# Tracked electric farm robot with rotary tiller

**Who needs it and why**
- Vegetable and fruit growers who prepare beds in tunnels and between rows. Drivers are scarce, and engine fumes are unwelcome under cover.
- Nobody rides on it; one person directs it by radio.

**Work**
- Till at least 1.0 m wide, covering its own track marks, and 130 mm deep.
- Carry 40 kg of clinging soil on the tiller.
- Let the tiller ride 90 mm up over a buried stone.
- Clearance: 180 mm under the body, and 250 mm under the raised tiller.
- Travel at 2.5 km/h or more, climb 15° and turn on the spot.
- Mean ground pressure of 20 kPa at most.

**Energy**
- 48 V battery: 1.3 hours at an average of 3.5 kW.
- At least 100 W of solar top-up while parked.

**Size and mass**
- At most 1.35 m wide (tunnel doors), 1.3 m high with the tiller raised (low branches) and 3.8 m long (trailer).
- At most 600 kg.

**Safety and service**
- Emergency stops to ISO 13850, in reach from beside either track. Loss of radio also stops it.
- Holds on the 15° slope without power, yet can be towed when dead.
- Seen at dusk from ahead and behind.
- Tiller comes off in the field with hand tools.
- Rain, mud and dust, 0 to 40 °C.

**Volume**
- 40 machines a year.

**Maker**
- A farm machinery firm with its own machining, sheet metal, welding and paint shops. Regular suppliers cover castings, forgings, extrusions, mouldings, formed and printed plastics, gears, springs, electronics and standard drive parts.

**Design reasoning**

**What the ground asks of the tracks**

I start with a machine of 500 kg and add the 40 kg of soil, so 5.3 kN stands on the ground. On 15° it needs 5.3 × sin 15° = 1.4 kN, plus about a tenth of the weight for rolling: 1.9 kN. Turning on the spot is worse. With 1.1 m of belt on the ground, sideways friction of 0.7 and tracks 0.69 m apart, each belt must pull 0.7 × 5.3 × 1.1 / 4 / 0.69 = 1.5 kN, or 1.74 kN with rolling. On a sprocket of 143 mm pitch radius that is 250 N m.

Two belts 180 mm wide give 0.4 m² of contact, so the mean pressure is 13 kPa. Five rollers a side carry each belt. Fixed rollers would be simpler, but on a ridge one or two would take the whole side. I pair the first four on rockers that swing 10° each way, which moves each roller 27 mm up or down. A third rocker would need a sixth roller, so the fifth is fixed, close to the tiller's load. Each roller runs on two 6204 bearings behind cassette mud seals. The rear idler slides 55 mm on a screw to tension the belt.

**Turning each sprocket without a low axle**

Each side has its own 1.5 kW motor, so the machine steers by speed difference. A motor in line with the sprocket is the short way, but its housing would hang 208 mm above the ground right across the middle. I put the motors 168 mm higher and come down through a drop case at each side. The middle then clears 268 mm under the cross members, and the lowest point between the tracks is the drop case at 212 mm.

The drop case also earns its place as a reduction. A 20 to 1 planetary reducer followed by gears of 18, 40 and 48 teeth gives 53.3 to 1. At 90 % efficiency, 4.8 N m becomes 230 N m at the sprocket, and the 9.6 N m peak becomes 460. Climbing needs 136 N m a side, which is continuous duty; a spin turn needs 250, which is short-time duty. The reducer sees 9.6 × 20 = 192 N m against its 230 peak.

At 460 N m the teeth carry 460 / 0.072 = 6.4 kN, and the idle gear takes it twice: 12.8 kN. Two 6203 ball bearings have a static rating of about 9.5 kN, so I use two NJ 203 roller bearings, rated 29 kN. The gears are case-hardened. Cases and motor housings are sand-cast A356, because 80 of each a year won't carry a die, and the bearing seats in each casting are cut in one set-up.

A spring-applied 8 N m brake on each motor holds 8 × 53.3 = 427 N m at the sprocket. Its hand release lies under a screw plug, and the front cross member has a tow eye.

**Driving a tiller wider than the tracks**

The belts reach 870 mm across, so the tines must reach past that. A chain case at one end of the rotor would fit the width limit and leave no middle strip. But it would plough through firm soil at the edge, and its drag, half a metre off centre, would steer the machine. I drive the rotor in the middle through a case 40 mm thick. The tines hook in to 32 mm from the centreline, and a 40 mm share of wear steel breaks the strip between them and shields the case. Ten tines a side would leave a strip about 20 mm wide that no hook sweeps, so an eleventh stands opposite the third, hooks inward and works that strip down to 130 mm.

The 4 kW gear motor drives through 7 to 1 and a chain of 14 to 20 teeth, which gives 300 rpm, 118 N m rated and 240 peak. Tine tips run at 183 mm radius, so the peak is 1.3 kN at one tip. An M8 bolt of class 5.6 joins each rotor tube to the shaft. Its two shear planes lie 30 mm apart, so it yields at about 260 N m and shears at 450. A harder bolt must not go in. The shaft reaches 233 mm into each tube, past the fourth tine holder, to relieve the inner welds.

With motor braking alone the tines would coast if power fails, so the gear motor has a spring-applied 8 N m brake. Through 7 × 20 / 14 = 10 to 1 it gives 80 N m at the rotor, well below the 260 at which a shear bolt yields. Rotor, motor and 40 kg of soil at 0.1 m radius come to about 0.7 kg m² by my estimate, so they stop from 300 rpm in 0.7 × 31 / 80 = 0.3 s; that is to be measured. A hand release that springs back lets the rotor be turned for service.

The tiller weighs about 98 kg by my estimate. With its soil, all taken at the rotor, it needs 138 × 9.81 × 0.6 = 810 N m. A self-locking 6 kN actuator has its shortest lever, 174 mm, at full depth, and gives 1,040 N m there. Hydraulics would do it too, but need a pump and hoses for one cylinder. The actuator's pin hangs in a slot 50 mm longer than itself, so the tiller can ride up.

**Frame and balance**

The chassis is welded from S235 tube and laser-cut plate, which suits 40 a year. The raised tiller puts 138 × 9.81 × 1.03 = 1,390 N m on two 40 × 60 × 3 rails behind the last cross member: 76 MPa, a third of yield, which leaves static room for bumps; the fatigue of the welds there is still to be worked out. The 48 kg battery lies low between the rails and well forward to balance the tiller.

**Power, heat and mud**

The pack holds 51.2 V × 104 Ah = 5.3 kWh, and 1.3 hours at 3.5 kW takes 85 % of it. With every drive at its peak the current is 2 × 70 + 190 + 13 = 343 A, so the leads are 95 mm², with a 355 A fuse and a 400 A contactor.

Inverters and relays stand on a 6 mm aluminium deck that spreads their heat, inside a closed aluminium case. A fan pushes filtered air in from the nose grille, so leaks blow outward. Motor cables leave through grommets in the deck. The tiller's leads end at a socket just ahead of the hitch pivot and then dip past it, so lifting hardly moves them. There are no hoses.

The skin is thermoformed ABS, 4.5 mm thick; injection tools make no sense for these sizes and numbers. Ducts, grilles and mounting blocks are sintered nylon, which needs no tool. A 2 mm aluminium roof carries a 140 W solar laminate. Two curved bridges stand on it. The front one holds a white light strip, and the rear one a red strip, without which the tail would be dark at dusk. The red strip's lead comes up through the hump that covers the aerial, because the last hoop closes the way up the rear legs.

**Putting it together and keeping it going**

The chassis is welded and coated first. Rockers and rollers follow, then the front axle as one unit, with shims that take up welding error. Next come sprockets, idlers and belts, then battery, deck, case and harness. The rotor drive is built outward from its chain case and bolted into the tiller's welded frame, which is then pinned on. Flanks, nose, tail and roof come last. To take the tiller off, I pull three clipped pins and one plug.

**Check against the brief**

- Tilled width: met, 1.12 m over the tips, beyond the 870 mm of the tracks. Depth: met by the tines, 150 mm, and 130 mm where the eleventh works alone; missed in the middle 64 mm, where only the share works and its toe reaches 100 mm. The toe must reach at least 30 mm deeper, which still clears 283 mm when raised. A tilling trial must settle its depth and width together, because it has to break the 12 mm on each side of it too.
- Soil load on the lift: met on paper, 810 of 1,040 N m. Tipping backward on a slope is to be worked out from the weighed centre of mass, then tested.
- Riding up: met, from 129 mm in shallow work to 141 mm at full depth at the rotor, and 99 mm at the share's toe. With 40 mm of play in the actuator's slot instead of 50, the toe would rise only about 80 mm.
- Clearance: met, 212 mm under the drop cases and 313 mm under the share's raised toe.
- Speed: met, 56 rpm × 0.9 m = 3.0 km/h. Climbing and turning: met on paper, to be tested in wet soil.
- Ground pressure: met, 13 kPa mean; it is higher under each roller.
- Energy: met by a new, warm pack, with 15 % left. At 0 °C or with age it isn't shown; the supplier's capacity figures must settle the pack's size. With every drive at rated load, about 180 A, the charge lasts only 35 minutes. Solar: 140 W by rating; what reaches the battery after hot cells, a low sun and the charger's loss must be measured.
- Width: met, 1.20 m. Height: met, 1.12 m, and 1.16 m at the mast with the tiller up. Length: met, 3.25 m, and under 3.4 m with the trailing board swung up.
- Mass: 500 kg estimated, to be weighed.
- Stops: two buttons high on the tail's corners and the radio drop one safety relay. Conformity with ISO 13850 is to be assessed. Reach: met beside the idlers, missed beside the sprockets, over 1.7 m from the buttons; each side needs another button near the nose.
- Holding: met on paper, 427 N m against about 100 a side. Towing: not shown. The brakes release by hand, but without power the actuator can't raise the tiller, so a way to unpin it and prop it up must be worked out.
- Dusk: met, with the white strip and the markers ahead and the red strip behind.
- Tiller removal: to be tried. Rain, mud, dust and cold: to be tested. Heat: motor and inverter temperatures at 40 °C are to be calculated, then tested.

Some trade-offs remain. The shear bolts protect shaft and tubes, but a stone at a hook's tip can still bend a tine. The brake can't stop a tube whose shear bolt has gone; only the soil does. That hazard stays open: before release each tube needs a friction brake that works without the bolt. And the battery comes out only after the roof, the nose, a flank, the electrics case and the deck. The roof itself doesn't come free yet, because the leads of both light strips run from its connector under welded bars of the frame and up again. Each lead needs a small plug beyond the bars, and enough slack to part it while the roof is propped up.

**What the model still lacks**

The model that follows doesn't have the longer toe yet, nor the plugs in the leads of the light strips, the stop buttons near the nose, the friction brakes for the rotor tubes or a way to prop up the tiller for towing. The toe may wait for the first tilling trial, but not for the first sale. The plugs are needed before the first roof goes on, and the other three before release.

design.py (build123d, millimetres) builds the pieces and their assembly, and ends with product, the parts list, where each made piece names the folder of its shop programs. Its other words: bodies: what moves as one, the first standing still; joins: how the copies of a body hold; joints: a tree, each at 0 in the pose drawn; stops: copies that meet at the end of a range; loops: pins that close a linkage; couples: gears, screws, belts and cables; followers: pushed along until they touch; rolls: how it runs on the floor; springs: their two ends; cables: drawn only; order: each copy with the way it comes from, and how far; show: about six seconds of the product at work; along: threaded on before the wire is fixed; bends: pressed aside as the other moves; digs: goes into the ground; yearly: how many are made in a year; spec: the ratings, loads, sizes and flows of such a product; drives: what moves each axis; tools: tool points with their payload; tolerances: datums, sizes and fits that matter, by piece. Part 1 of 5:

FILE: design.py
"""Tracked electric farm robot with a centre-drive rotary tiller. x runs across, the nose points to -y, z is up."""

import functools
from collections import defaultdict
from math import acos, asin, atan2, cos, degrees, hypot, pi, radians, sin, sqrt, tan

from build123d import *


SIDES = {-1: "right", 1: "left"}
THIN, PLATE, THICK = 2, 6, 12  # steel stock
DRAFT, LEAD = 2, 0.8  # of castings, and the chamfer that leads into a bore
PITCH = {4: 0.7, 5: 0.8, 6: 1, 8: 1.25, 10: 1.5, 12: 1.75, 16: 2, 20: 2.5}  # ISO coarse threads
CLEAR = {3: 3.4, 4: 4.5, 5: 5.5, 6: 6.6, 8: 9, 10: 11, 12: 13, 16: 17}
BEARINGS = {"6003": (17, 35, 10), "NJ203": (17, 40, 12), "6204": (20, 47, 14), "6205": (25, 52, 15), "NJ206": (30, 62, 16), "6207": (35, 72, 17)}
K6, N7, FLOAT = 0.01, 0.02, 0.2  # oversize of a shaft under a bearing, undersize of the seat round it, and end float of a pair in a split case
SEAT = {number: outside - N7 for number, (_, outside, _) in BEARINGS.items()}
SEAL_GRIP = 0.2  # DIN 3760: a shaft seal's rubber rim is this much larger than its bore
RIVET_NUT = {6: (9, 14), 10: (13, 20)}  # hole and length

# Belts and rollers. Widths in a track unit count from the middle of its belt.
TRACK_X = 345
BELT_W, BELT_T, BELT_CORD, LUG_H, HORN_H = 180, 20, 6, 28, 32
BELT_FRONT_BOW, BELT_REAR_BOW, BELT_SAG = 640, 320, 5750  # radii of the free runs
ROLLER_R = 90
ROLLER_Z = LUG_H + BELT_T + ROLLER_R
PIVOT_Y, PIVOT_Z, ROCKER_ARM, ROCKER_SWING = (216, 777), 185, 157, 10
FIXED_ROLLER_Y, ROLLER_LEG_X = 1158, 18
BOSS_D, BOSS_HALF, BEARING_IN, BEARING_OUT, SHOULDER_D = 60, 42, 20, 34, 41
AXLE_HALF, AXLE_SEAT, AXLE_NUT, AXLE_WASHER, SEAL_D = 83, 54, 58, 3, 28
BOSS_SEAT = 47.01  # H7: the standing outer rings of a roller's bearings can slide
WHEEL_W, WHEEL_FACE, WHEEL_HUB_R, WHEEL_RIM, WHEEL_PARTING = 41, 9, 20, 6, 14
PIVOT_D, PIVOT_BOSS_D, PIVOT_HALF, BUSH_D, PIVOT_HEX, PIVOT_HEAD, PIVOT_WASHER = 24, 50, 39, 30, 41, 38, 8
BEAM_W, BEAM_H, BEAM_WALL, BEAM_Z, BEAM_FRONT, BEAM_REAR = 60, 100, 4, 228, -25, 1085
BEAM_TOP = BEAM_Z + BEAM_H
HANGER_W, HANGER_OUT = 110, BEAM_W / 2 + 2 * THICK
PIVOT_GRIP, PIVOT_NIP, PIVOT_RECESS = 2 * HANGER_OUT + PIVOT_WASHER, 0.4, (22, 8)
IDLER_Y, IDLER_Z, IDLER_R, IDLER_W, TENSION_TRAVEL = 1319, 292, 135, 24, 55  # the belt is tight here: 45 pitches of 90
YOKE_Y, SLIDER_L, ARM_IN, ARM_H = BEAM_REAR + TENSION_TRAVEL, 260, 43, 70
SCREW_OUT, BLOCK, BLOCK_OUT, FIXED_BLOCK_Y, PUSH_BLOCK_Y = 78, 60, 100, 890, 1212
GUSSET_Y, ROD_D, SLEEVE_D, SLEEVE_WALL = (1045, 1160), 25, 34, 4
ROD_Y = FIXED_BLOCK_Y + BLOCK + TENSION_TRAVEL

# Travel drive. Depths in a drop case count inward from its joint face.
SPROCKET_Y, SPROCKET_Z, SPROCKET_R, SPROCKET_TIP, SPROCKET_TEETH = -222, 303, 137, 155, 10
SPROCKET_X, SPROCKET_L, SPROCKET_WINDOWS, DROP_ANGLE, CASE_X = 312, 104, (50, 78), 50, 240
MODULE, BACKLASH, TEETH, REDUCER = 3, 0.2, (18, 40, 48), 20
IDLE_AT = MODULE * (TEETH[0] + TEETH[1]) / 2
OUT_AT = IDLE_AT + MODULE * (TEETH[1] + TEETH[2]) / 2
INPUT_Y, INPUT_Z = SPROCKET_Y - OUT_AT * cos(radians(DROP_ANGLE)), SPROCKET_Z + OUT_AT * sin(radians(DROP_ANGLE))
GEAR_W, GEAR_AT, IDLE_W, COLLAR = 25, 3, 27, 2.5
FLANGE, CASE_ROOM, CASE_DEEP, BELL_DEEP, BELL_ROOM = 10, 32, 40, 112, 102
LOBES = ((0, 62), (IDLE_AT, 74), (OUT_AT, 86))
CASE_SCREWS = [(x, side * y) for x, y in ((-52, 52), (42, 78), (145, 72), (232, 96)) for side in (1, -1)] + [(OUT_AT + 97, 0)]
CASE_DOWELS, DOWEL_DEEP, DOWEL_SLIP = [(IDLE_AT, 83), (IDLE_AT, -83)], 6.3, 6.05  # dowels are tight in a case, and slip into its cover
MOUNT_BOLTS = [(OUT_AT + x, y) for x in (-22, 22) for y in (-62, 62)]
PLUG_Y, PLUG_Z, PLUG_FACE, SCREW_FACE, DRAIN_AT, DRAIN_FACE = 76, 22, 22, 15, OUT_AT + 68, 45
PIN_HOLE, PIN_SEAT, PIN_END, PIN_IN_COVER, OUT_SEAL, OUT_RELIEF, REDUCER_TAP = 16, 30, 46, 7, 52, 44, 14
REDUCER_D, REDUCER_SEAT, REDUCER_PCD, TUBE_PCD, SPIGOT_D = 112, 46, 97, 54, 40
COVER_PAD, SNOUT_D, SNOUT_L, SNOUT_SEAT = 14, 88, 70, 60
SHIM, FORK_R, SHOULDER_LEAD = 2, 47, 0.4  # shims are picked from 0.5 to 4 to fill the gap that welding leaves; small chamfers leave the sprocket a wide shoulder
KEYS = {8: (7, 4)}  # DIN 6885: for each width, the height and the depth in the shaft
OUT_KEYS = ((-27, 22, 8), (84, 70, 8))  # start, length and width
GEAR_SEAT, OUT_TAP = 30.04, 30
SPLINE, SPLINE_PLAY, NEEDLE, NEEDLE_BOSS = (21, 25, 5), 0.14, (20, 26, 10), (22, 16)  # ISO 14 spline 6 x 21 x 25 under the pinion; HK 2010 beside it, and its boss on the cover
MOTOR_R, MOTOR_L, MOTOR_BOLTS_R, TUBE_R, GLAND_Z, HOUSING_TAP = 74, CASE_X - BELL_DEEP, 84, 34, 20, 12
PORT_FACE, PORT_SPOT, GLAND_D, RELEASE_D, MOTOR_DOWEL_Y, BRAKE_PLATE = 77, 36, 25, 20, 76, 2  # spot-faced pads for the gland and for the plug over the brake's hand release
SHIELD_D, SHIELD_SEAT, SHIELD_T, SHIELD_PCD, BRAKE_PCD, STATOR_D, STATOR_END = 132, 42, 10, 121, 72, 110, 92
MOTOR_BEARINGS, MOTOR_SHAFT_END, MOTOR_FLATS, SHIELD_PORT = (34, 94), 168, ((5, 4, 32), (6, 144, 168)), (-50, 0, 16)

# Chassis and body frame
CROSS, CROSS_Y = 60, (15, 535, 990)
RAIL_X, RAIL_W, RAIL_H, RAIL_FRONT, RAIL_REAR, TIE_Y = 205, 40, 60, -90, 1415, 1310
RAIL_TOP = BEAM_TOP + RAIL_H
TUBE, HOOPS, WAIST_Z = 25, ((-45, -1), (590, 1), (1225, 1)), 612.5  # each hoop: y of its bars, and the side of its posts
WAIST_HALF, TOP_HALF, WAIST_BOLT, TOP_BOLT, ROOF_RAIL_X, ARM_Z = 465, 436, 447, 420, 385, 880
HOOP_STEP = HOOPS[1][0] - HOOPS[0][0]
ARM_END, ARM_BOLT = {"nose": -490, "tail": 1500}, 65
BATTERY, BATTERY_Y = (350, 490, 250), (CROSS_Y[0] + CROSS_Y[1]) / 2
BATTERY_BOLTS = [(x, y - BATTERY_Y) for x in (-120, 120) for y in CROSS_Y[:2]]
BATTERY_POLES = {"+": (15, 300), "-": (85, 300), "can": (50, 365)}  # keyed sockets, each under a port of the deck
DECK_W, DECK_T, DECK_L = 680, 6, HOOP_STEP + TUBE - 2
DECK_Z = WAIST_Z + TUBE / 2 + DECK_T
DECK_BOLTS = [(x, y) for x in (-280, 280) for y, _ in HOOPS[:2]]
MAIN_CABLE, MOTOR_CABLE, PHASE_CORE, MOTOR_PORTS = 16, 18, 10, ((-120, -10), (120, -10))  # 95 mm2; 3 x 6 mm2 with the signal cores; 35 mm2
DECK_PORTS = [(*spot, 12 if pole == "can" else 40) for pole, spot in BATTERY_POLES.items()] + [(*spot, MOTOR_CABLE + 6) for spot in MOTOR_PORTS]
CASE_W, CASE_H, CASE_L, CASE_FOOT, CASE_BEND = 610, 223, 655, 25, 3  # the closed case over the electrics, inside
CASE_Y, HATCH, HATCH_LAP = (HOOPS[0][0] + HOOPS[1][0]) / 2, (520, 530), 35
CASE_FEET = [(s * (CASE_W / 2 + 17), CASE_Y + y) for s in SIDES for y in (-275, 0, 275)]
HATCH_SCREWS = [(a * (HATCH[0] + HATCH_LAP) / 2, b * (HATCH[1] + HATCH_LAP) / 2) for a in (-1, 0, 1) for b in (-1, 0, 1) if a or b]
CASE_PORTS = {"lamps": ("front", 150, 800, 40), "isolator": ("right", 175, 735, 70), "well": ("right", 110, 805, 40), "tiller": ("rear", 255, 770, 40), "tail": ("rear", -60, 800, 40)}  # wall, place along it, z and hole
FAN_Y, FAN_Z, FAN_PITCH, FAN_D, FILTER_T, OUTLET_X = CASE_Y - CASE_L / 2, 705, 105, 114, 12, 110
DUCT_L, DUCT_MOUTH, PLENUM, PLENUM_LAP = 370, (110, 28), (300, 68, 2.5), 12
UNITS = {  # size on the deck, where each copy stands, and its terminals from front to rear: studs, or keyed sockets
    "Travel inverter": ((150, 170, 60), ((-220, 130), (220, 130)), ("motor", "+", "-", "can in", "can out", "stop")),
    "Tiller inverter": ((170, 170, 75), ((210, 480),), ("+", "-", "can in", "can out", "stop", "encoder", "U", "V", "W")),
    "Main fuse": ((36, 90, 40), ((-85, 300),), ("+ out", "+")),
    "Auxiliary fuse box": ((44, 110, 35), ((-150, 320),), ("+", "+ charge", "+ converter", "+ solar")),
    "Charge relay": ((50, 70, 45), ((-90, 175),), ("+", "coil", "+ out")),
    "Main contactor": ((60, 60, 70), ((-90, 70),), ("+ out", "coil", "+")),
    "Plus bus bar": ((36, 150, 35), ((-15, 125),), ("+ right", "+ left", "+", "+ tiller", "+ lift")),
    "Minus bus bar": ((36, 170, 35), ((75, 125),), ("- charge", "- right", "- left", "- converter", "-", "- tiller", "- lift", "- solar")),
    "DC converter": ((80, 110, 40), ((-240, 320),), ("key", "+", "-", "controller", "relay")),
    "Solar charger": ((80, 100, 35), ((-240, 490),), ("+", "-", "cells")),
    "Safety relay": ((45, 140, 70), ((-150, 490),), ("supply", "controller", "coil", "radio", "right stop", "left stop", "tiller stop", "right button", "left button")),
    "Lift driver": ((70, 110, 35), ((-60, 490),), ("+", "-", "can in", "can out", "motor")),
    "Radio receiver": ((70, 100, 35), ((50, 490),), ("can in", "can out", "stop", "aerial")),
}
BOX_AT, BOX, BOARD, BOARD_Z = (210, 315), (136, 100, 40), (110, 76, 1.6), 11
LEAD_SLOT, FOAM_H = (90, 14), 20  # the leads leave under the lid, which squeezes a foam strip round them
BOARD_HOLES = [(x, y) for x in (-50, 50) for y in (-33, 33)]
BOARD_PLUGS = {"markers": (-33, -29), "fan": (-11, -29), "light": (11, -29), "interlock": (33, -29), "supply": (-33, 29), "relay": (-8, 29), "can": (22, 29)}

# Shell. Each row runs up the side: hem, lower belly, crease, upper belly, top edge; the rows go from the nose round to the tail.
SHELL_ROWS = [
    ((0, -545, 508), (0, -698, 650), (0, -748, 753), (0, -690, 863), (0, -570, 965)),
    ((228, -478, 508), (224, -623, 651), (221, -659, 744), (226, -589, 852), (220, -484, 984)),
    ((388, -322, 508), (414, -522, 625), (397, -587, 755), (380, -470, 877), (383, -295, 1003)),
    ((447, -186, 508), (449, -462, 628), (444, -588, 762), (457, -436, 908), (462, -215, 1008)),
    ((474, -120, 508), (503, -290, 630), (517, -424, 759), (506, -290, 900), (462, -122, 1009)),
    ((478, -70, 508), (513, -130, 630), (528, -160, 765), (508, -130, 895), (462, -70, 1009)),
    ((478, 600, 508), (513, 600, 630), (528, 600, 765), (508, 600, 895), (462, 600, 1009)),
    ((478, 1270, 508), (513, 1290, 630), (528, 1300, 765), (508, 1290, 895), (462, 1290, 1009)),
    ((467, 1423, 508), (508, 1524, 632), (517, 1592, 792), (510, 1546, 916), (462, 1470, 1009)),
    ((300, 1440, 508), (300, 1545, 635), (300, 1635, 790), (300, 1565, 910), (300, 1470, 1009)),
    ((0, 1445, 508), (0, 1555, 635), (0, 1650, 790), (0, 1575, 910), (0, 1470, 1009)),
]
ROW_JOINS, BELLY_JOINS = (0.4, 0.6, 0.6, 0.3, 0.5, 0.01, 0.97, 0.6, 0.3, 0.5), (0.88, 0.12, 0.82)  # where the rounding of one corner hands over to the next
WALL, BOND, LAND, SEAM_X, GAP, HEM_Z, CHIN_Y, CHIN_RISE, TAIL_LEAN = 4.5, 0.15, 30, 442, 1.5, 518, -190, 3.5, 2.5
ROOF_Z, ROOF_T, ROOF_DROOP_Y, ROOF_DROOP_R, ROOF_REAR = 1010, 2, -190, 1500, 1450
ROOF_NOSE = ((0, -532), (160, -483), (310, -358), (450, -192))
ROOF_INSET = 130
ROOF_SCREWS = [(x, y + TUBE / 2 + along) for x in (-ROOF_RAIL_X, ROOF_RAIL_X) for y, _ in HOOPS[:2] for along in (ROOF_INSET, HOOP_STEP - TUBE - ROOF_INSET)]
SOLAR, SOLAR_Y, SOLAR_CELLS, AERIAL_Y = (750, 1320), 495, (14, 9), 1130
GRILLE_HALF, GRILLE_Z, GRILLE_H, GRILLE_SPLIT, CELL_W, CELL_H = 421, 709, 52, 156, 58, 19
LENSES = {"upper": ((433, -348, 947), (363, -476, 877), (424, -440, 888)), "lower": ((425, -458, 875), (370, -490, 867), (414, -553, 796))}
LENS_Z = (235, 440)  # over the chin
FLAP_Y, FLAP_Z, FLAP_W, FLAP_H, FLAP_OPEN = 148, 799, 196, 218, 93
FLAP_PIN, WELL_FLOOR, MAGNET_Y, LATCH_PROUD, INLET_AT, KEY_AT, ISOLATOR_AT = (-502, 326, 770), -455, 70, 4, (130, 830), (108, 732), (172, 735)
NOTCH_W, NOTCH_Z, STOP_BUTTON = 170, 725, (385, 925)  # the buttons are high on the tail's corners, in reach from beside either track
BRIDGE_TURN_Y, BRIDGE_Z, BRIDGE_T, BRIDGE_HALF, BRIDGE_SCREW, BRIDGE_TAP = 600, 1098, 20, 433, (412, -20), 12.5
BRIDGE_FRONT, BRIDGE_BACK = (-135, -38), (-72, 45)  # y in the middle and at the ends
FOOT_SCREWS = ((419, -135), (419, -80))
LEG_LAND = 2  # the leaning faces of a leg end square to roof and bar, so that they leave no feather edge
STRIP_Y = 2 * BRIDGE_TURN_Y - BRIDGE_FRONT[0] + 3  # the middle of the red strip; its lead comes straight up through roof and hump
ROOF_PORTS = ((0, 850, 16), (0, AERIAL_Y, 16), (0, STRIP_Y, 16))  # for the leads of cells, aerial and red strip
ROOF_PLUG = (-55, 850)  # under the roof, where its leads come apart
HUMP = ((-205, 1400, 60), (-205, 1020, 90), (0, 915, 300), (205, 1020, 90), (205, 1400, 60))
HUMP_H, HUMP_WALL, HUMP_SLOPE = 62, 3, 32

# Hitch and tiller
HITCH_Y, HITCH_Z, LIFT_RANGE = 1450, 358, (-17, 33)
ANCHOR, LIFT_EYE, CLEVIS, PIN_D = (1050, 600), (1650, 560), 40, 16
LIFT_FLOAT = 50  # the actuator's pin hangs in a slot, so that the tiller can ride 130 up over a ridge or a stone
LIFT_STOP = LIFT_RANGE[1] + 1.5  # a raised tiller that is pushed or thrown further up lands with its arms' horns on the rails
HORN_TIP, HORN_HEEL, HORN_THROAT, HORN_RELIEF = 140, 70, 18, 4  # a horn's sole ahead of the pivot; it is relieved over the rail's open end
LEAD_X, SOCKET_Z, SOCKET_HOLE, SOCKET_BOLTS, GUIDE_Z = 120, 434, 60, 58, 510  # the tiller's socket on the rear tie, and the guide of its leads on the tiller
TILLER_TUBE, TILLER_TUBES = 50, ((1640, 420), (1815, 450))
ROTOR_Y, ROTOR_Z, ROTOR_D, ROTOR_WALL, ROTOR_IN, ROTOR_OUT, BOLT_HOLE = 2030, 195, 38, 5, 42, 556, 10.5
SHEAR_X, SHEAR_HOLE = 128, 8.1  # the plain shank of a soft M8 bolt carries the motor's peak, and shears before a stone bends the shaft or the tube
ROTOR_SEAT, ROTOR_STUB, ROTOR_HEX, HEX_PLAY, ROTOR_COLLAR = 30, 275, 36, 0.3, 39.5  # the tube's seat and the shaft's end in it, past the fourth holder; the hexagon that drives the shaft, its play in the wheel as drawn bar, and its turned corners
STUB_PLAY = 0.2  # the shaft's end slides into the long seat of the welded tube
GUARD_D, GUARD_BORE, GUARD_FROM, GUARD_GAP = 88, 82, 24, 1.5  # the cup that turns over each snout of the chain case
CHAIN_PITCH, CHAIN_TEETH, CHAIN_CENTRES, CHAIN_LEAN = 19.05, (14, 20), 370.5, 97  # 12B chain of 56 links
CHAIN_ROLLER, CHAIN_PLATE, CHAIN_INNER, CHAIN_WIDTH = 12.07, 16.1, 11.7, 22.6  # ISO 606
CHAIN_TOOTH_W, SMALL_HUB, SMALL_BORE, END_WASHER = 11, 14, 25, 3  # the small wheel's hub reaches from the middle of its teeth to the shoulder of the motor's shaft
CENTRE_TAP, BOLT_ROOM = 22, (26, 3.5)  # DIN 332 DR M10 in that shaft's end, and the pocket over its bolt
CHAIN_R, CHAIN_ROOM, CHAIN_HALF, CHAIN_SNOUT, CHAIN_PILOT, ROTOR_SEAL = 80, 13, CLEVIS / 2, 40, 90, 47
CHAIN_RIM = CHAIN_R + 10
CHAIN_SCREWS = [(x, y) for x in (0, 110) for y in (-CHAIN_RIM, CHAIN_RIM)] + [(195, -CHAIN_RIM), (285, -CHAIN_RIM), (-CHAIN_RIM, 0), (CHAIN_CENTRES + CHAIN_RIM, 0)]
GEARMOTOR_SCREWS = [(CHAIN_CENTRES + x, y) for x in (-45, 45) for y in (-CHAIN_RIM, CHAIN_RIM)]
CHAIN_EARS, EAR_OUT, EAR_R, CHAIN_DOWELS = (180, 275, 370), 124, 20, ((55, 85), (240, -85))
LEAF_PIN, LEAF_W, LEAF_T, LEAF_CROWN, LEAF_TAIL, FILLER = (290, 66.5, 8), 25.4, 1, 185, 70, (CHAIN_CENTRES - 36, 0)  # the chain's tensioner and the plug for grease
SHARE_BOLTS, SHARE_TOE, SHARE_GAP = ((1843, 313), (1818, 392)), (1895, 15), 2.5
TINE_FIRST, TINE_STEP, TINE_ANGLES = 104, 48, (330, 110, 250, 30, 150, 285, 85, 190, 95, 285)
INWARD_TINE = (2, 70)  # the eleventh, opposite the third: it hooks into the strip that the others leave
TINE_W, TINE_T, TINE_ROOT, TINE_KNEE, TINE_SWEEP, TINE_BLADE, TINE_HOOK, TINE_BOLT, TINE_BEVEL = 25, 6, 22, 85, 35, 46, (70, 40), 50, 30
HOLDER, HOLDER_FOOT, HOLDER_TOP = (34, 15, 4), 11, 72
TINE_EDGE, TINE_TIP, TINE_LAND, TINE_RUN_OUT = TINE_W / 2 + 3, 45, 0.8, 25
HOOD_Y, HOOD_Z, HOOD_IN, HOOD_OUT, HOOD_SLOPE, HOOD_R, END_T = 1790, 290, CLEVIS / 2 + PLATE, 587, 6, 80, 3
HOOD_LEGS = (22, (90, 3), 24, (HOOD_SLOPE - 90, HOOD_R), 310)
CREASE_AT, CREASE_SLOPE, END_BOLT = (1795, 284), 7, (1834, 308)
COVER_BOLT_X, COVER_ENDS = 48, (-62, 46)  # the cover over the hood's slot: its ends from the mast's foot
BOARD_HINGE, HINGE_HOLE, BOARD_START, BOARD_SLOPE, BOARD_LIFT = (2235, 405), 12.3, (2215, 383), -20, 45
BOARD_LEGS = (130, (-45, 3), 100, (22, 3), 175)
STAY_FOOT, SWIVEL_AT, SWIVEL, ROD_END_L, SPRING_L, SPRING_D, SPRING_WIRE = (2320, 374), (2280, 622), 25, 50, 130, 20, 2.2
STRUT_X, STRUT_FOOT_Y, TOOL_BAR_AT, TOP_BAR_AT = (HOOD_IN + HOOD_OUT) / 2, 2150, (2238, 600), (2215, 795)
SWIVEL_OUT = 17
STAY_X = STRUT_X + PLATE / 2 + 0.5 + SWIVEL_OUT
FOOT_BOLTS = (-28, 28)
STAY_LUG_X, STAY_LUG = STAY_X - 10 - PLATE / 2, (70, 126)  # and its ends along the board
ARM_HOLES = ((1540, 385), (1960, 440))  # they hold a hitch arm while its edges are broken
UP, DOWN, FORE, AFT = (0, 0, 1), (0, 0, -1), (0, -1, 0), (0, 1, 0)


# Drawing aids


def corners(points, bevel=False):
    """A closed wire through (x, y) or (x, y, size): the size rounds that corner, or bevels it; a size below 0 always rounds."""
    spots, ends = [Vector(*p[:2]) for p in points], []
    for k, point in enumerate(points):
        here, size = spots[k], point[2] if len(point) > 2 else 0
        back, on = (spots[k - 1] - here).normalized(), (spots[(k + 1) % len(spots)] - here).normalized()
        half = acos(max(-1, min(1, back.dot(on)))) / 2
        rounded, size = size < 0 or size and not bevel, abs(size)
        cut = size / tan(half) if rounded else size
        crown = here + (back + on).normalized() * (size / sin(half) - size) if rounded else None
        ends.append((here + back * cut, crown, here + on * cut))
    edges = []
    for (start, crown, end), following in zip(ends, ends[1:] + ends[:1]):
        if (end - start).length > 1e-6:
            edges.append(Edge.make_line(start, end) if crown is None else Edge.make_three_point_arc(start, crown, end))
        if (following[0] - end).length > 1e-6:
            edges.append(Edge.make_line(end, following[0]))
    return Wire(edges)


def outline(points, plane=Plane.XY):
    face = Face(corners(points))
    return plane * (face if face.normal_at().Z > 0 else -face)


def half(points, bevel=True):
    """The half section (r, z) of a round piece; a third number is a chamfer, or below 0 a radius."""
    return Plane.XZ * Face(corners(points, bevel))


def polar(r, angle, centre=(0, 0)):
    return centre[0] + r * cos(radians(angle)), centre[1] + r * sin(radians(angle))


def turned(point, angle, centre=(0, 0)):
    x, y = point[0] - centre[0], point[1] - centre[1]
    return (*polar(hypot(x, y), degrees(atan2(y, x)) + angle, centre), *point[2:])


def circle_of(d, count=4, start=45):
    return [polar(d / 2, start + 360 * k / count) for k in range(count)]


def rod(d, z0, z1, at=(0, 0)):
    return Solid.make_cylinder(d / 2, z1 - z0, Plane((*at, z0)))


def cone(r, z0, z1, at=(0, 0), draft=DRAFT):
    """A cast boss, or the room of a pocket, that narrows from z0 toward z1. If it starts under the joint face, r holds at z = 0."""
    r -= z0 * tan(radians(draft)) * (z0 < 0 < z1)
    return Solid.make_cone(r, r - abs(z1 - z0) * tan(radians(draft)), abs(z1 - z0), Plane((*at, z0), z_dir=(0, 0, z1 - z0)))


def block(x0, x1, y0, y1, z0, z1):
    return Solid.make_box(abs(x1 - x0), abs(y1 - y0), abs(z1 - z0), Plane((min(x0, x1), min(y0, y1), min(z0, z1))))


def wedge(x0, x1, y0, y1, z0, z1, draft=DRAFT):
    """A cast rib or pad that narrows from z0 toward z1."""
    foot = z0 * tan(radians(draft)) * (z0 < 0 < z1)
    levels = (z0, foot), (z1, foot + abs(z1 - z0) * tan(radians(draft)))
    return Solid.make_loft([Wire.make_polygon([(x0 + e, y0 + e, z), (x1 - e, y0 + e, z), (x1 - e, y1 - e, z), (x0 + e, y1 - e, z)]) for z, e in levels], True)


def prism(face, start, end):
    way = face.normal_at()
    return Solid.extrude(face.translate(way * start), way * (end - start))


def tapped(d, depth):
    """A blind tapped hole from the origin downward, drilled three pitches deeper."""
    return rod(d, -depth, 0).fuse(rod(d - PITCH[d], -depth - 3 * PITCH[d], -depth))


def lead_in(d, z, way, at=(0, 0)):
    """The chamfer at the mouth of a bore that runs from z toward way (1 or -1)."""
    return Solid.make_cone(d / 2 + LEAD, d / 2, LEAD, Plane((*at, z), z_dir=(0, 0, way)))


def keyway(r, start, length, width):
    """A DIN 6885 key, or its seat, in a shaft of radius r along z."""
    height, depth = KEYS[width]
    return prism(outline(oblong(width, length, width / 2, (0, start + length / 2)), Plane.YZ), r - depth, r - depth + height)


def allowance(angle, radius, t):
    k = 0.38 if radius <= t else 0.43 if radius <= 3 * t else 0.5
    return radians(abs(angle)) * (radius + k * t), k


def unfolded(legs, t, start=0):
    """Flat lengths and (angle, radius) in turn give the bends as (y, angle, radius), and the end of the blank."""
    bends, y = [], start
    for leg in legs:
        if isinstance(leg, tuple):
            bends.append((y, *leg))
        y += allowance(*leg, t)[0] if isinstance(leg, tuple) else leg
    return bends, y


def folded(flat, t, bends, frame=Location()):
    """Sheet metal: the flat, t thick, bent about lines across the y of frame. A positive angle folds up."""
    flat, place, start, parts = frame.inverse() * flat, frame, -5000, []
    for y, angle, radius in [*bends, (5000, 0, 0)]:
        parts += [place * Solid.extrude(face, (0, 0, t)) for face in (flat & outline([(-5000, start), (5000, start), (5000, y), (-5000, y)])).faces()]
        if angle:
            length, height = allowance(angle, radius, t)[0], t + radius if angle > 0 else -radius
            across = (flat & outline([(-5000, y), (5000, y), (5000, y + length), (-5000, y + length)])).bounding_box()
            section = Face(Wire.make_polygon([(across.min.X, y, 0), (across.max.X, y, 0), (across.max.X, y, t), (across.min.X, y, t)]))
            parts.append(place * Solid.revolve(section, abs(angle), Axis((0, y, height), (angle, 0, 0))))
            place, start = place * Pos(0, y, height) * Rot(angle, 0, 0) * Pos(0, -y - length, -height), y + length
    return parts[0].fuse(*parts[1:]).clean()


def square_tube(w, h, wall, length):
    """Along z from 0, w in x."""
    with BuildPart() as tube:
        with BuildSketch():
            RectangleRounded(w, h, 1.5 * wall)
            RectangleRounded(w - 2 * wall, h - 2 * wall, 0.5 * wall, mode=Mode.SUBTRACT)
        extrude(amount=length)
    return tube.part


def cross_hole(d, z, way="y", depth=None):
    """A hole across a piece that lies along z: right through, or in the wall on the plus side only."""
    direction = Vector(1, 0, 0) if way == "x" else Vector(0, 1, 0)
    return Solid.make_cylinder(d / 2, 200, Plane(Vector(0, 0, z) - direction * (100 if depth is None else depth), z_dir=direction))


def plate(points, t, holes=(), windows=()):
    """A laser-cut plate: its outline, round holes (x, y, d) and windows."""
    with BuildPart() as part:
        with BuildSketch():
            add(outline(points))
            for window in windows:
                add(outline(window), mode=Mode.SUBTRACT)
            for x, y, d in holes:
                with Locations((x, y)):
                    Circle(d / 2, mode=Mode.SUBTRACT)
        extrude(amount=t)
    return part.part


def oblong(w, h, r=0, at=(0, 0)):
    return [(at[0] + x * w / 2, at[1] + y * h / 2, r) for x, y in ((-1, -1), (1, -1), (1, 1), (-1, 1))]


def sleeve(outer, inner, length, chamfer_size=0):
    with BuildPart() as part:
        revolve(half([(inner / 2, 0, chamfer_size), (outer / 2, 0, chamfer_size), (outer / 2, length, chamfer_size), (inner / 2, length, chamfer_size)]), Axis.Z)
    return part.part


def gear_outline(teeth):
    """Involute teeth as a hob cuts them, one tooth on +x."""
    pressure, r, tip_r = radians(20), MODULE * teeth / 2, 0.38 * MODULE
    deep = 1.25 * MODULE - tip_r
    across = pi * MODULE / 4 - BACKLASH / 2 + deep * tan(pressure) + tip_r / cos(pressure)

    def cut(x, y, normal):
        shift = -(r - x) * tan(normal) - y
        return turned((x, y + shift), degrees(-shift / r))

    lean = pi / 2 - pressure
    root = [cut(r - deep - tip_r * cos(a), across - tip_r * sin(a), a) for a in (lean * k / 5 for k in range(6))]
    roll = lambda radius: tan(acos(r * cos(pressure) / radius)) - acos(r * cos(pressure) / radius)
    low = max(hypot(*root[-1]), r * cos(pressure))
    flank = [polar(radius, degrees((pi * MODULE / 4 - BACKLASH / 2) / r + roll(r) - roll(radius))) for radius in (low + (r + MODULE - low) * k / 5 for k in range(1, 6))]
    side, edges = root + flank, []
    for k in range(teeth):
        rise, fall = ([Vector(*turned((x, way * y), 360 * k / teeth)) for x, y in side] for way in (-1, 1))
        onward = Vector(*turned((side[0][0], -side[0][1]), 360 * (k + 1) / teeth))
        edges += [Edge.make_spline(rise), Edge.make_line(rise[-1], fall[-1]), Edge.make_spline(fall[::-1]), Edge.make_line(fall[0], onward)]
    return Face(Wire(edges))


# Track units


def belt_runs():
    """The belt's inner face as (centre, radius, from angle, to angle), anticlockwise from the sprocket; a radius below 0 sags, and 0 is the straight on the ground."""
    sprocket, first, last, idler = ((SPROCKET_Y, SPROCKET_Z), SPROCKET_R), ((PIVOT_Y[0] - ROCKER_ARM, ROLLER_Z), ROLLER_R), ((FIXED_ROLLER_Y, ROLLER_Z), ROLLER_R), ((IDLER_Y, IDLER_Z), IDLER_R)
    bearing = lambda a, b: degrees(atan2(b[1] - a[1], b[0] - a[0]))

    def bow(a, b, radius):
        span, reach_a, reach_b = hypot(b[0][0] - a[0][0], b[0][1] - a[0][1]), abs(radius - a[1]), abs(radius - b[1])
        centre = polar(reach_a, bearing(a[0], b[0]) + degrees(acos((span**2 + reach_a**2 - reach_b**2) / (2 * span * reach_a))) * (1 if radius > 0 else -1), a[0])
        return centre, radius, *((bearing(centre, wheel[0]) + 180 * (radius < 0)) % 360 for wheel in (a, b))

    front, rear, top = bow(sprocket, first, BELT_FRONT_BOW), bow(last, idler, BELT_REAR_BOW), bow(idler, sprocket, -BELT_SAG)
    return [(*sprocket, top[3], front[2]), front, (*first, front[3], 270), (first[0], 0, 0, last[0][0] - first[0][0]), (*last, 270, rear[2]), rear, (*idler, rear[3], top[2] + 360), top]


def belt_point(run, share, out=0):
    """A point of a run, lifted outward, and the angle of its outward normal."""
    centre, radius, start, end = run
    angle = start + (end - start) * share
    return (polar(radius + out, angle, centre), angle) if radius else ((centre[0] + angle, centre[1] - ROLLER_R - out), 270)


def belt_stations(phase):
    """A plane at each pitch of the belt (x along it, z outward), in step with the sprocket's teeth."""
    runs = belt_runs()
    lengths = [radians(run[3] - run[2]) * (run[1] + BELT_CORD) if run[1] else run[3] for run in runs]
    tooth = 2 * pi * (SPROCKET_R + BELT_CORD) / SPROCKET_TEETH
    count, planes = round(sum(lengths) / tooth), []
    pitch = sum(lengths) / count
    start = radians(5 * 360 / SPROCKET_TEETH - DROP_ANGLE - runs[0][2]) * (SPROCKET_R + BELT_CORD)
    for k in range(count):
        along, n = (start + (k + phase) * pitch) % sum(lengths), 0
        while along > lengths[n]:
            along, n = along - lengths[n], n + 1
        point, angle = belt_point(runs[n], along / lengths[n])
        planes.append(Plane((0, *point), x_dir=(0, *polar(1, angle + 90)), z_dir=(0, *polar(1, angle))))
    return planes


def frustum(low, z0, high, z1):
    return Solid.make_loft([Wire.make_polygon([(*p[:2], z) for p in points]) for points, z in ((low, z0), (high, z1))], True)


def make_belt():
    def loop(out):
        spots = [[Vector(*belt_point(run, share, out)[0]) for share in (0, 0.5, 1)] for run in belt_runs()]
        return Wire([Edge.make_three_point_arc(*three) if run[1] else Edge.make_line(three[0], three[2]) for run, three in zip(belt_runs(), spots)])

    edge, top = BELT_W / 2 - 0.5, BELT_T + LUG_H
    with BuildPart() as belt:
        add(prism(Plane.YZ * Face(loop(BELT_T), [loop(0)]), -BELT_W / 2, BELT_W / 2))
        for hand, phase in ((1, 0.3), (-1, 0.62)):
            lug = frustum([(-30, hand * 14), (14, hand * 14), (24, hand * edge), (-2, hand * edge)], BELT_T - 4, [(-18, hand * 24), (0, hand * 24), (15, hand * (edge - 4)), (8, hand * (edge - 4))], top)
            horn = frustum(oblong(34, 18, at=(0, hand * 23)), 2, oblong(14, 9, at=(0, hand * 22)), -HORN_H)
            add([station * lug for station in belt_stations(phase)] + [station * horn for station in belt_stations(0.5)])
        window = frustum(oblong(48, 25), -4, oblong(18, 22), BELT_T + 2)
        add([station * window for station in belt_stations(0)], mode=Mode.SUBTRACT)
        split(bisect_by=Plane.XY)  # the robot's weight flattens the lugs that it stands on
    return belt.part


def make_track_beam():
    return square_tube(*TUBES["track beam"][:4])


def make_beam_cap():
    return plate(oblong(76, 132, 3), PLATE)


def make_belt_skid():
    """Carries the top run between its horns."""
    centre, radius = belt_runs()[-1][:2]
    top = lambda y: centre[1] - sqrt((radius - 1) ** 2 - (y - centre[0]) ** 2)
    with BuildPart() as skid:
        with BuildSketch():
            with BuildLine():
                Polyline((260, top(260)), (200, BEAM_TOP + 20), (200, BEAM_TOP), (880, BEAM_TOP), (880, BEAM_TOP + 20), (820, top(820)))
                ThreePointArc(*[(y, top(y)) for y in (820, 540, 260)])
            make_face()
            with Locations(*[(y, BEAM_TOP + 30) for y in (340, 540, 740)]):
                SlotOverall(160, 26, mode=Mode.SUBTRACT)
        extrude(amount=THICK)
    return skid.part


def make_hanger():
    top = BEAM_TOP - PIVOT_Z - 10
    return plate([(-HANGER_W / 2, top, 3), (-HANGER_W / 2, -40, 40), (HANGER_W / 2, -40, 40), (HANGER_W / 2, top, 3)], THICK, [(0, 0, PIVOT_D + 0.3)])


def make_hanger_pad():
    return plate(oblong(HANGER_W + 24, BEAM_H - 12, 3), THICK)


def make_rocker():
    """The sloping shoulders meet the beam at the ends of the swing."""
    drop, roof = ROLLER_Z - PIVOT_Z, BEAM_Z - PIVOT_Z
    side = [(ROCKER_ARM + 42, drop - 42, 40), (ROCKER_ARM + 42, drop + 30, 40), turned((105, roof), -ROCKER_SWING), turned((45, roof), -ROCKER_SWING)]
    arch = [(-ROCKER_ARM + 25, drop - 42, 30), (-60, -42, 60), (60, -42, 60), (ROCKER_ARM - 25, drop - 42, 30)]
    holes = [(0, 0, PIVOT_BOSS_D + 0.4)] + [(x, drop, BOSS_D + 0.4) for x in (-ROCKER_ARM, ROCKER_ARM)]
    return plate(arch + side + [(-x, *rest) for x, *rest in side[::-1]], THICK, holes)


def make_roller_leg():
    """Two of them hold the fifth roller, close under the side walls of the beam."""
    reach, roof = BEAM_REAR - FIXED_ROLLER_Y - 5, BEAM_Z - ROLLER_Z
    return plate([(reach - 70, roof), (reach - 20, 20, 30), (-22, -42, 36), (43, -42, 36), (43, 32, 36), (reach, roof - 7), (reach, roof)], THICK, [(0, 0, BOSS_D + 0.4)])


def bearing_bore(d):
    """The shoulders leave the pair of bearings its end float."""
    seat, floor = d / 2, BEARING_IN - FLOAT
    return [(seat, BOSS_HALF, 1), (seat, floor), (SHOULDER_D / 2, floor), (SHOULDER_D / 2, -floor), (seat, -floor), (seat, -BOSS_HALF, 1)]


def make_roller_boss():
    with BuildPart() as boss:
        revolve(half([(BOSS_D / 2, -BOSS_HALF, 1), (BOSS_D / 2, BOSS_HALF, 1), *bearing_bore(BOSS_SEAT)]), Axis.Z)
    return boss.part


def make_pivot_boss():
    return sleeve(PIVOT_BOSS_D, BUSH_D, 2 * PIVOT_HALF, 1)


def make_roller_axle():
    side = [(13, BEARING_IN, 0.5), (10 + K6 / 2, BEARING_IN), (10 + K6 / 2, BEARING_OUT + 1), (9.98, BEARING_OUT + 2), (9.98, AXLE_SEAT, 0.5),
            (6.5, AXLE_SEAT), (6.5, AXLE_NUT), (8, AXLE_NUT), (8, AXLE_HALF, 1.5), (0, AXLE_HALF)]
    with BuildPart() as axle:
        revolve(half([(r, -z, *c) for r, z, *c in side[::-1]] + side), Axis.Z)
    return axle.part


def make_roller_wheel():
    """From the bearing outward; the spigot carries the running sleeve of the cassette seal."""
    rim, hub_top, web = ROLLER_R - WHEEL_RIM, AXLE_NUT - BEARING_OUT, (WHEEL_PARTING - 3, WHEEL_PARTING + 3)
    with BuildPart() as wheel:
        revolve(half([(10, 0, 0.5), (SEAL_D / 2, 0, 1), (SEAL_D / 2, WHEEL_FACE), (WHEEL_HUB_R, WHEEL_FACE), (WHEEL_HUB_R + 2, web[0], -2), (rim - 1, web[0]), (rim, WHEEL_FACE + 1),
                      (ROLLER_R, WHEEL_FACE + 1, 0.5), (ROLLER_R, WHEEL_W, 0.5), (rim, WHEEL_W), (rim - 1.5, web[1], -3), (WHEEL_HUB_R + 2, web[1], -3), (WHEEL_HUB_R, hub_top), (10, hub_top, 0.5)]), Axis.Z)
        with PolarLocations(0, 5, 20):
            add(wedge(WHEEL_HUB_R - 2, rim + 2, -3.5, 3.5, web[1] - 1, hub_top - 1, 8))
    return wheel.part


def make_pivot_pin():
    """From under its tall head inward, through the washer and both hangers. The nut nips the hangers, and stops on the shoulder before they pinch the rocker."""
    grip = PIVOT_GRIP
    with BuildPart() as pin:
        with BuildSketch():
            RegularPolygon(PIVOT_HEX / 2, 6, major_radius=False)
        extrude(amount=PIVOT_HEAD)
        add(rod(PIVOT_RECESS[0], PIVOT_HEAD - PIVOT_RECESS[1], PIVOT_HEAD), mode=Mode.SUBTRACT)
        revolve(half([(0, 0), (PIVOT_D / 2 - 0.03, 0), (PIVOT_D / 2 - 0.03, PIVOT_NIP - grip, 0.5), (8.2, PIVOT_NIP - grip), (8.2, -3 - grip), (10, -3 - grip), (10, -30 - grip, 2), (0, -30 - grip)]), Axis.Z)
    return pin.part


def cast_windows(d, at, count, web):
    """Round windows in a web that is parted at z = 0."""
    return [cone(d / 2 + 1, way * (web + 1), 0, spot, 10) for spot in circle_of(2 * at, count, 180 / count) for way in (1, -1)]


def make_idler():
    side = [(IDLER_R, IDLER_W / 2, 2), (IDLER_R - 12, IDLER_W / 2), (IDLER_R - 14, 4, -4), (33.3, 4, -4), (32, BOSS_HALF)]
    with BuildPart() as idler:
        revolve(half([(r, -z, *c) for r, z, *c in side[::-1]] + side + bearing_bore(SEAT["6204"])), Axis.Z)
        add(cast_windows(56, 80, 5, 4), mode=Mode.SUBTRACT)
    return idler.part


def make_idler_spacer():
    return sleeve(SEAL_D, 20.1, ARM_IN - BEARING_OUT, 0.5)


def make_fork_slider():
    return square_tube(*TUBES["fork slider"][:4])


def make_fork_yoke():
    return plate(oblong(2 * ARM_IN, BEAM_H - 2, 2), THICK)


def fork_arm(front):
    """About the idler's axle, which lies in a slot that is open to the rear."""
    return plate([(front - IDLER_Y, -ARM_H / 2, 4), (30, -ARM_H / 2, 15), (30, -10.1, 2), (-10.1, -10.1, 10), (-10.1, 10.1, 10), (30, 10.1, 2), (30, ARM_H / 2, 15), (front - IDLER_Y, ARM_H / 2, 4)], THICK)


def make_outer_fork_arm():
    return fork_arm(GUSSET_Y[0] - 12)


def make_inner_fork_arm():
    return fork_arm(YOKE_Y - 10)


def make_fork_gusset():
    """About the push rod, x outward."""
    back, out = ARM_IN + THICK - SCREW_OUT, BLOCK_OUT - SCREW_OUT + 3
    return plate([(back, -50), (out, -50, 6), (out, 18, 15), (back, 52)], PLATE, [(0, 0, ROD_D + 0.5)])


def make_rod_sleeve():
    return sleeve(SLEEVE_D, SLEEVE_D - 2 * SLEEVE_WALL, GUSSET_Y[1] - GUSSET_Y[0] - PLATE)


def make_push_rod():
    with BuildPart() as part:
        Cylinder(ROD_D / 2, PUSH_BLOCK_Y - ROD_Y, align=(Align.CENTER, Align.CENTER, Align.MIN))
    return part.part


def make_push_block():
    with BuildPart() as part:
        Box(BLOCK, BLOCK, BLOCK_OUT - ARM_IN - THICK, align=(Align.CENTER, Align.CENTER, Align.MIN))
    return part.part


def make_screw_block():
    """From the beam outward; the thread is 30 long, behind a clear hole."""
    with BuildPart() as part:
        Box(BLOCK, BLOCK, BLOCK_OUT - BEAM_W / 2, align=(Align.CENTER, Align.CENTER, Align.MIN))
        add(cross_hole(16, SCREW_OUT - BEAM_W / 2, "x"), mode=Mode.SUBTRACT)
        add([cross_hole(17.5, SCREW_OUT - BEAM_W / 2, "x", 0), Solid.make_cone(8.75, 0, 8.75 / tan(radians(59)), Plane((0, 0, SCREW_OUT - BEAM_W / 2), z_dir=(-1, 0, 0)))], mode=Mode.SUBTRACT)
    return part.part


# Travel drive


def hub_keyway(bore, width, depth, z0, z1):
    return block(0, bore / 2 + depth, -width / 2, width / 2, z0, z1)


def make_sprocket():
    mid = TRACK_X - SPROCKET_X
    root = SPROCKET_R
    with BuildPart() as sprocket:
        revolve(half([(15, 0, SHOULDER_LEAD), (28, 0), (31, mid - 5, -5), (root - 20, mid - 5, -3), (root - 18, mid - 10), (root - 0.5, mid - 10), (root, mid), (root - 0.5, mid + 10),
                      (root - 18, mid + 10), (root - 20, mid + 5, -3), (32, mid + 5, -5), (26, SPROCKET_L), (15, SPROCKET_L, LEAD)]), Axis.Z)
        tooth = lambda e: [(root - 8, -23 + e), (SPROCKET_TIP - e, -6 + e), (SPROCKET_TIP - e, 6 - e), (root - 8, 23 - e)]
        with PolarLocations(0, SPROCKET_TEETH):
            add([frustum(tooth(0), mid, tooth(0.6), mid + way * 10) for way in (1, -1)])
        add([window.translate((0, 0, mid)) for window in cast_windows(*SPROCKET_WINDOWS, 4, 5)], mode=Mode.SUBTRACT)
        add(hub_keyway(30, 8, 3.3, 0, SPROCKET_L), mode=Mode.SUBTRACT)
    return sprocket.part


def case_flange(z0, z1):
    """The lobed flange with its ears, as the drop case and its cover share it."""
    lobes = [cone(r + 5, z0, z1, (x, 0)) for x, r in LOBES] + [cone(11, z0, z1, spot) for spot in CASE_SCREWS + CASE_DOWELS]
    return lobes + [wedge(25, OUT_AT, -73, 73, z0, z1)]


def drop_case_blank(stock=0):
    """The casting; stock lies on the faces that are machined."""
    with BuildPart() as case:
        add(case_flange(-stock, FLANGE))
        add([cone(11, 0, FLANGE + 3, spot, 4) for spot in CASE_SCREWS])
        revolve(half([(0, 0), (LOBES[0][1] + 2, 0), (LOBES[0][1], 58, 25), (48, 96, 20), (TUBE_R + 3, BELL_DEEP), (0, BELL_DEEP)], False), Axis.Z)
        add(cone(TUBE_R + 2.5, BELL_DEEP - 3, BELL_DEEP + stock))
        for (x, r), deep in zip(LOBES[1:], (CASE_DEEP + 3, CASE_DEEP)):
            with Locations((x, 0)):
                add(Solid.revolve(half([(0, 0), (r, 0), (r - 1.5, deep, 8), (0, deep)], False), 360, Axis.Z))
        add(wedge(IDLE_AT, OUT_AT, -58, 58, 0, CASE_DEEP - 1))
        add([cone(24, CASE_ROOM, 56, (IDLE_AT, 0), 8), cone(38, CASE_ROOM, 56, (OUT_AT, 0), 8), cone(12, CASE_ROOM, DRAIN_FACE + 2, (DRAIN_AT, 0), 4)])
        add(wedge(-15, 15, -PLUG_Y - 3, PLUG_Y + 3, -stock, PLUG_Z + 14))
        rooms = [cone(r - 7, -stock, CASE_ROOM, (x, 0)) for x, r in LOBES[1:]] + [wedge(IDLE_AT, OUT_AT, -51, 51, -stock, CASE_ROOM)]
        add(rooms + [cone(REDUCER_D / 2 - 2, -stock, REDUCER_SEAT - 2), cone(OUT_RELIEF / 2, 0, CASE_ROOM + 15, (OUT_AT, 0))], mode=Mode.SUBTRACT)
        revolve(half([(0, 0), (43.5, 0), (42, 95), (36, BELL_ROOM - 2), (0, BELL_ROOM - 2)]), Axis.Z, mode=Mode.SUBTRACT)
        add([cone(16, CASE_ROOM, PIN_SEAT - stock, (IDLE_AT, 0), 20)])
    return case.part

def make_drop_case():
    idle, out, floor = (IDLE_AT, 0), (OUT_AT, 0), CASE_ROOM + BEARINGS["6205"][2] + FLOAT
    with BuildPart() as case:
        add(drop_case_blank())
        add([rod(REDUCER_D, 0, REDUCER_SEAT), rod(SPIGOT_D, BELL_ROOM - 5, BELL_DEEP), rod(PIN_HOLE, 0, PIN_END, idle), rod(SEAT["6205"], 0, floor, out), rod(OUT_RELIEF, 0, floor + 2, out)], mode=Mode.SUBTRACT)
        add([lead_in(REDUCER_D, 0, 1), lead_in(SPIGOT_D, BELL_DEEP, -1), lead_in(PIN_HOLE, PIN_SEAT, 1, idle), lead_in(SEAT["6205"], CASE_ROOM, 1, out)], mode=Mode.SUBTRACT)
        add([hole for spot in CASE_SCREWS for hole in (rod(CLEAR[8], 0, FLANGE + 1, spot), rod(SCREW_FACE, FLANGE + 1, FLANGE + 4, spot))], mode=Mode.SUBTRACT)
        add([rod(6, 0, DOWEL_DEEP, spot) for spot in CASE_DOWELS], mode=Mode.SUBTRACT)
        add([hole for spot in circle_of(TUBE_PCD) for hole in (rod(CLEAR[6], BELL_ROOM, BELL_DEEP, spot), rod(11, 90, BELL_ROOM, spot))], mode=Mode.SUBTRACT)
        add([Location((*spot, REDUCER_SEAT), (180, 0, 0)) * tapped(6, REDUCER_TAP) for spot in circle_of(REDUCER_PCD)], mode=Mode.SUBTRACT)
        add([cross_hole(10, PLUG_Z)] + [Plane((0, way * PLUG_Y, PLUG_Z), z_dir=(0, way, 0)) * rod(PLUG_FACE, 0, 4) for way in SIDES], mode=Mode.SUBTRACT)
        add([rod(10, CASE_ROOM, DRAIN_FACE, (DRAIN_AT, 0)), rod(PLUG_FACE + 2, DRAIN_FACE, DRAIN_FACE + 3, (DRAIN_AT, 0))], mode=Mode.SUBTRACT)
    return case.part


def drop_cover_blank(stock=0):
    with BuildPart() as cover:
        add(case_flange(-stock, FLANGE))
        add([cone(80, 0, COVER_PAD + stock, (OUT_AT, 0), 5), cone(SNOUT_D / 2 + 4.5, 0, SNOUT_L + stock, (OUT_AT, 0)), cone(NEEDLE_BOSS[0], 0, NEEDLE_BOSS[1], draft=8)])
        add(cone(33, -stock, SNOUT_SEAT - 3, (OUT_AT, 0)), mode=Mode.SUBTRACT)
    return cover.part


def make_drop_cover():
    with BuildPart() as cover:
        add(drop_cover_blank())
        add([rod(SEAT["6207"], 0, SNOUT_SEAT, (OUT_AT, 0)), rod(OUT_SEAL, 0, SNOUT_L, (OUT_AT, 0)), rod(PIN_HOLE, 0, PIN_IN_COVER, (IDLE_AT, 0)), rod(NEEDLE[1] - N7, 0, NEEDLE[2] + 0.5)], mode=Mode.SUBTRACT)
        add(Pos(OUT_AT, 0, COVER_PAD) * sleeve(SNOUT_D + 10, SNOUT_D, SNOUT_L), mode=Mode.SUBTRACT)
        add([lead_in(SEAT["6207"], 0, 1, (OUT_AT, 0)), lead_in(OUT_SEAL, SNOUT_L, -1, (OUT_AT, 0)), lead_in(PIN_HOLE, 0, 1, (IDLE_AT, 0)), lead_in(NEEDLE[1] - N7, 0, 1)], mode=Mode.SUBTRACT)
        add([rod(8, 0, FLANGE, spot) for spot in CASE_SCREWS] + [rod(DOWEL_SLIP, 0, DOWEL_DEEP, spot) for spot in CASE_DOWELS] + [rod(10, 0, COVER_PAD, spot) for spot in MOUNT_BOLTS], mode=Mode.SUBTRACT)
    return cover.part


def make_output_shaft():
    """z counts outward from the joint face of the drop case."""
    inner, outer, end = -CASE_ROOM, SNOUT_SEAT - BEARINGS["6207"][2], SPROCKET_X + SPROCKET_L - CASE_X - 1
    with BuildPart() as shaft:
        revolve(half([(0, inner - 14), (12.5 + K6 / 2, inner - 14, 1), (12.5 + K6 / 2, inner), (GEAR_SEAT / 2, inner, 1), (GEAR_SEAT / 2, -GEAR_AT), (21, -GEAR_AT, 0.5), (21, outer, 0.5), (17.5 + K6 / 2, outer),
                      (17.5 + K6 / 2, SPROCKET_X - CASE_X, SHOULDER_LEAD), (14.98, SPROCKET_X - CASE_X), (14.98, end, 1), (0, end)]), Axis.Z)
        add([keyway(15, *key) for key in OUT_KEYS] + [Pos(0, 0, end) * tapped(12, OUT_TAP)], mode=Mode.SUBTRACT)
    return shaft.part


def gear(teeth, width, bore):
    with BuildPart() as part:
        extrude(gear_outline(teeth), width, dir=UP)
        revolve(half([(0, 0), (bore[0][0] + 1, 0), (bore[0][0], 1), *bore[1:-1], (bore[-1][0], width - 1), (bore[-1][0] + 1, width), (0, width)]), Axis.Z, mode=Mode.SUBTRACT)
    return part.part


def spline_keys(play=0):
    """The corners of the six keys of the reducer's shaft, or with play of the grooves that take them."""
    minor, major, width = SPLINE
    w = (width + play) / 2
    root, tip = sqrt((minor / 2 - 0.4) ** 2 - w**2), major / 2 + 2 * play
    return [turned(point, 60 * k) for k in range(6) for point in ((root, -w), (tip, -w), (tip, w), (root, w))]


def make_pinion():
    with BuildPart() as pinion:
        add(gear(TEETH[0], GEAR_W, [(SPLINE[0] / 2, 0), (SPLINE[0] / 2, GEAR_W)]))
        extrude(outline(spline_keys(SPLINE_PLAY)), GEAR_W, mode=Mode.SUBTRACT)
    return pinion.part


def make_idle_gear():
    seat, wide = SEAT["NJ203"] / 2, BEARINGS["NJ203"][2]
    return gear(TEETH[1], IDLE_W, [(seat, 0), (seat, wide), (17, wide), (17, IDLE_W - wide), (seat, IDLE_W - wide), (seat, IDLE_W)])


def make_output_gear():
    with BuildPart() as wheel:
        add(gear(TEETH[2], GEAR_W, [(15, 0), (15, GEAR_W)]))
        add(hub_keyway(30, 8, 3.3, 0, GEAR_W), mode=Mode.SUBTRACT)
    return wheel.part


def make_idle_pin():
    """z counts inward from the joint face."""
    end, seat = PIN_HOLE / 2 - 0.02, (BEARINGS["NJ203"][0] + K6) / 2
    with BuildPart() as pin:
        revolve(half([(0, -6), (end, -6, 0.5), (end, 0), (11.5, 0), (11.5, COLLAR), (seat, COLLAR), (seat, COLLAR + IDLE_W), (end, COLLAR + IDLE_W + 1), (end, 44, 1), (0, 44)]), Axis.Z)
    return pin.part


def motor_housing_blank(stock=0):
    """z counts from the middle of the robot outward."""
    end = MOTOR_L + 6 + stock
    with BuildPart() as housing:
        revolve(half([(0, -stock), (MOTOR_R, -stock), (MOTOR_R - 2, 62, 10), (MOTOR_R - 10, 74, 10), (MOTOR_R - 11, 103, 12), (TUBE_R + 1, 104, 4), (TUBE_R, MOTOR_L + stock), (SPIGOT_D / 2 + stock, MOTOR_L + stock),
                      (SPIGOT_D / 2 + stock / 1.5, end), (0, end)], False), Axis.Z)
        add([cone(11, -stock, FLANGE, spot) for spot in circle_of(2 * MOTOR_BOLTS_R)])
        with PolarLocations(0, 4, 45):
            add(wedge(MOTOR_R - 6, MOTOR_BOLTS_R, -10.5, 10.5, -stock, FLANGE))
        with PolarLocations(0, 6, 30):
            add(wedge(MOTOR_R - 20, MOTOR_R + 5, -4.5, 4.5, -stock, 92, 1.2))
        with PolarLocations(0, 2):
            add([wedge(MOTOR_R - 12, PORT_FACE + 3, -20, 20, -stock, 2 * GLAND_Z), cone(8, -stock, FLANGE, (0, MOTOR_DOWEL_Y))])
        revolve(half([(0, -stock), (SHIELD_D / 2 - 2, -stock), (SHIELD_D / 2 - 3, SHIELD_SEAT - 2), (STATOR_D / 2 - 2, SHIELD_SEAT - 2), (STATOR_D / 2 - 3.5, STATOR_END - 2), (0, STATOR_END - 2)]), Axis.Z, mode=Mode.SUBTRACT)
    return housing.part


def motor_bore():
    seat, end = SEAT["6003"] / 2, MOTOR_BEARINGS[1] + BEARINGS["6003"][2]
    return [(SHIELD_D / 2 + LEAD, 0), (SHIELD_D / 2, LEAD), (SHIELD_D / 2, SHIELD_SEAT), (STATOR_D / 2 + 1, SHIELD_SEAT), (STATOR_D / 2, SHIELD_SEAT + 1), (STATOR_D / 2, STATOR_END), (seat + 1, STATOR_END), (seat, STATOR_END + 1), (seat, end), (12.5, end), (12.5, MOTOR_L + 6)]
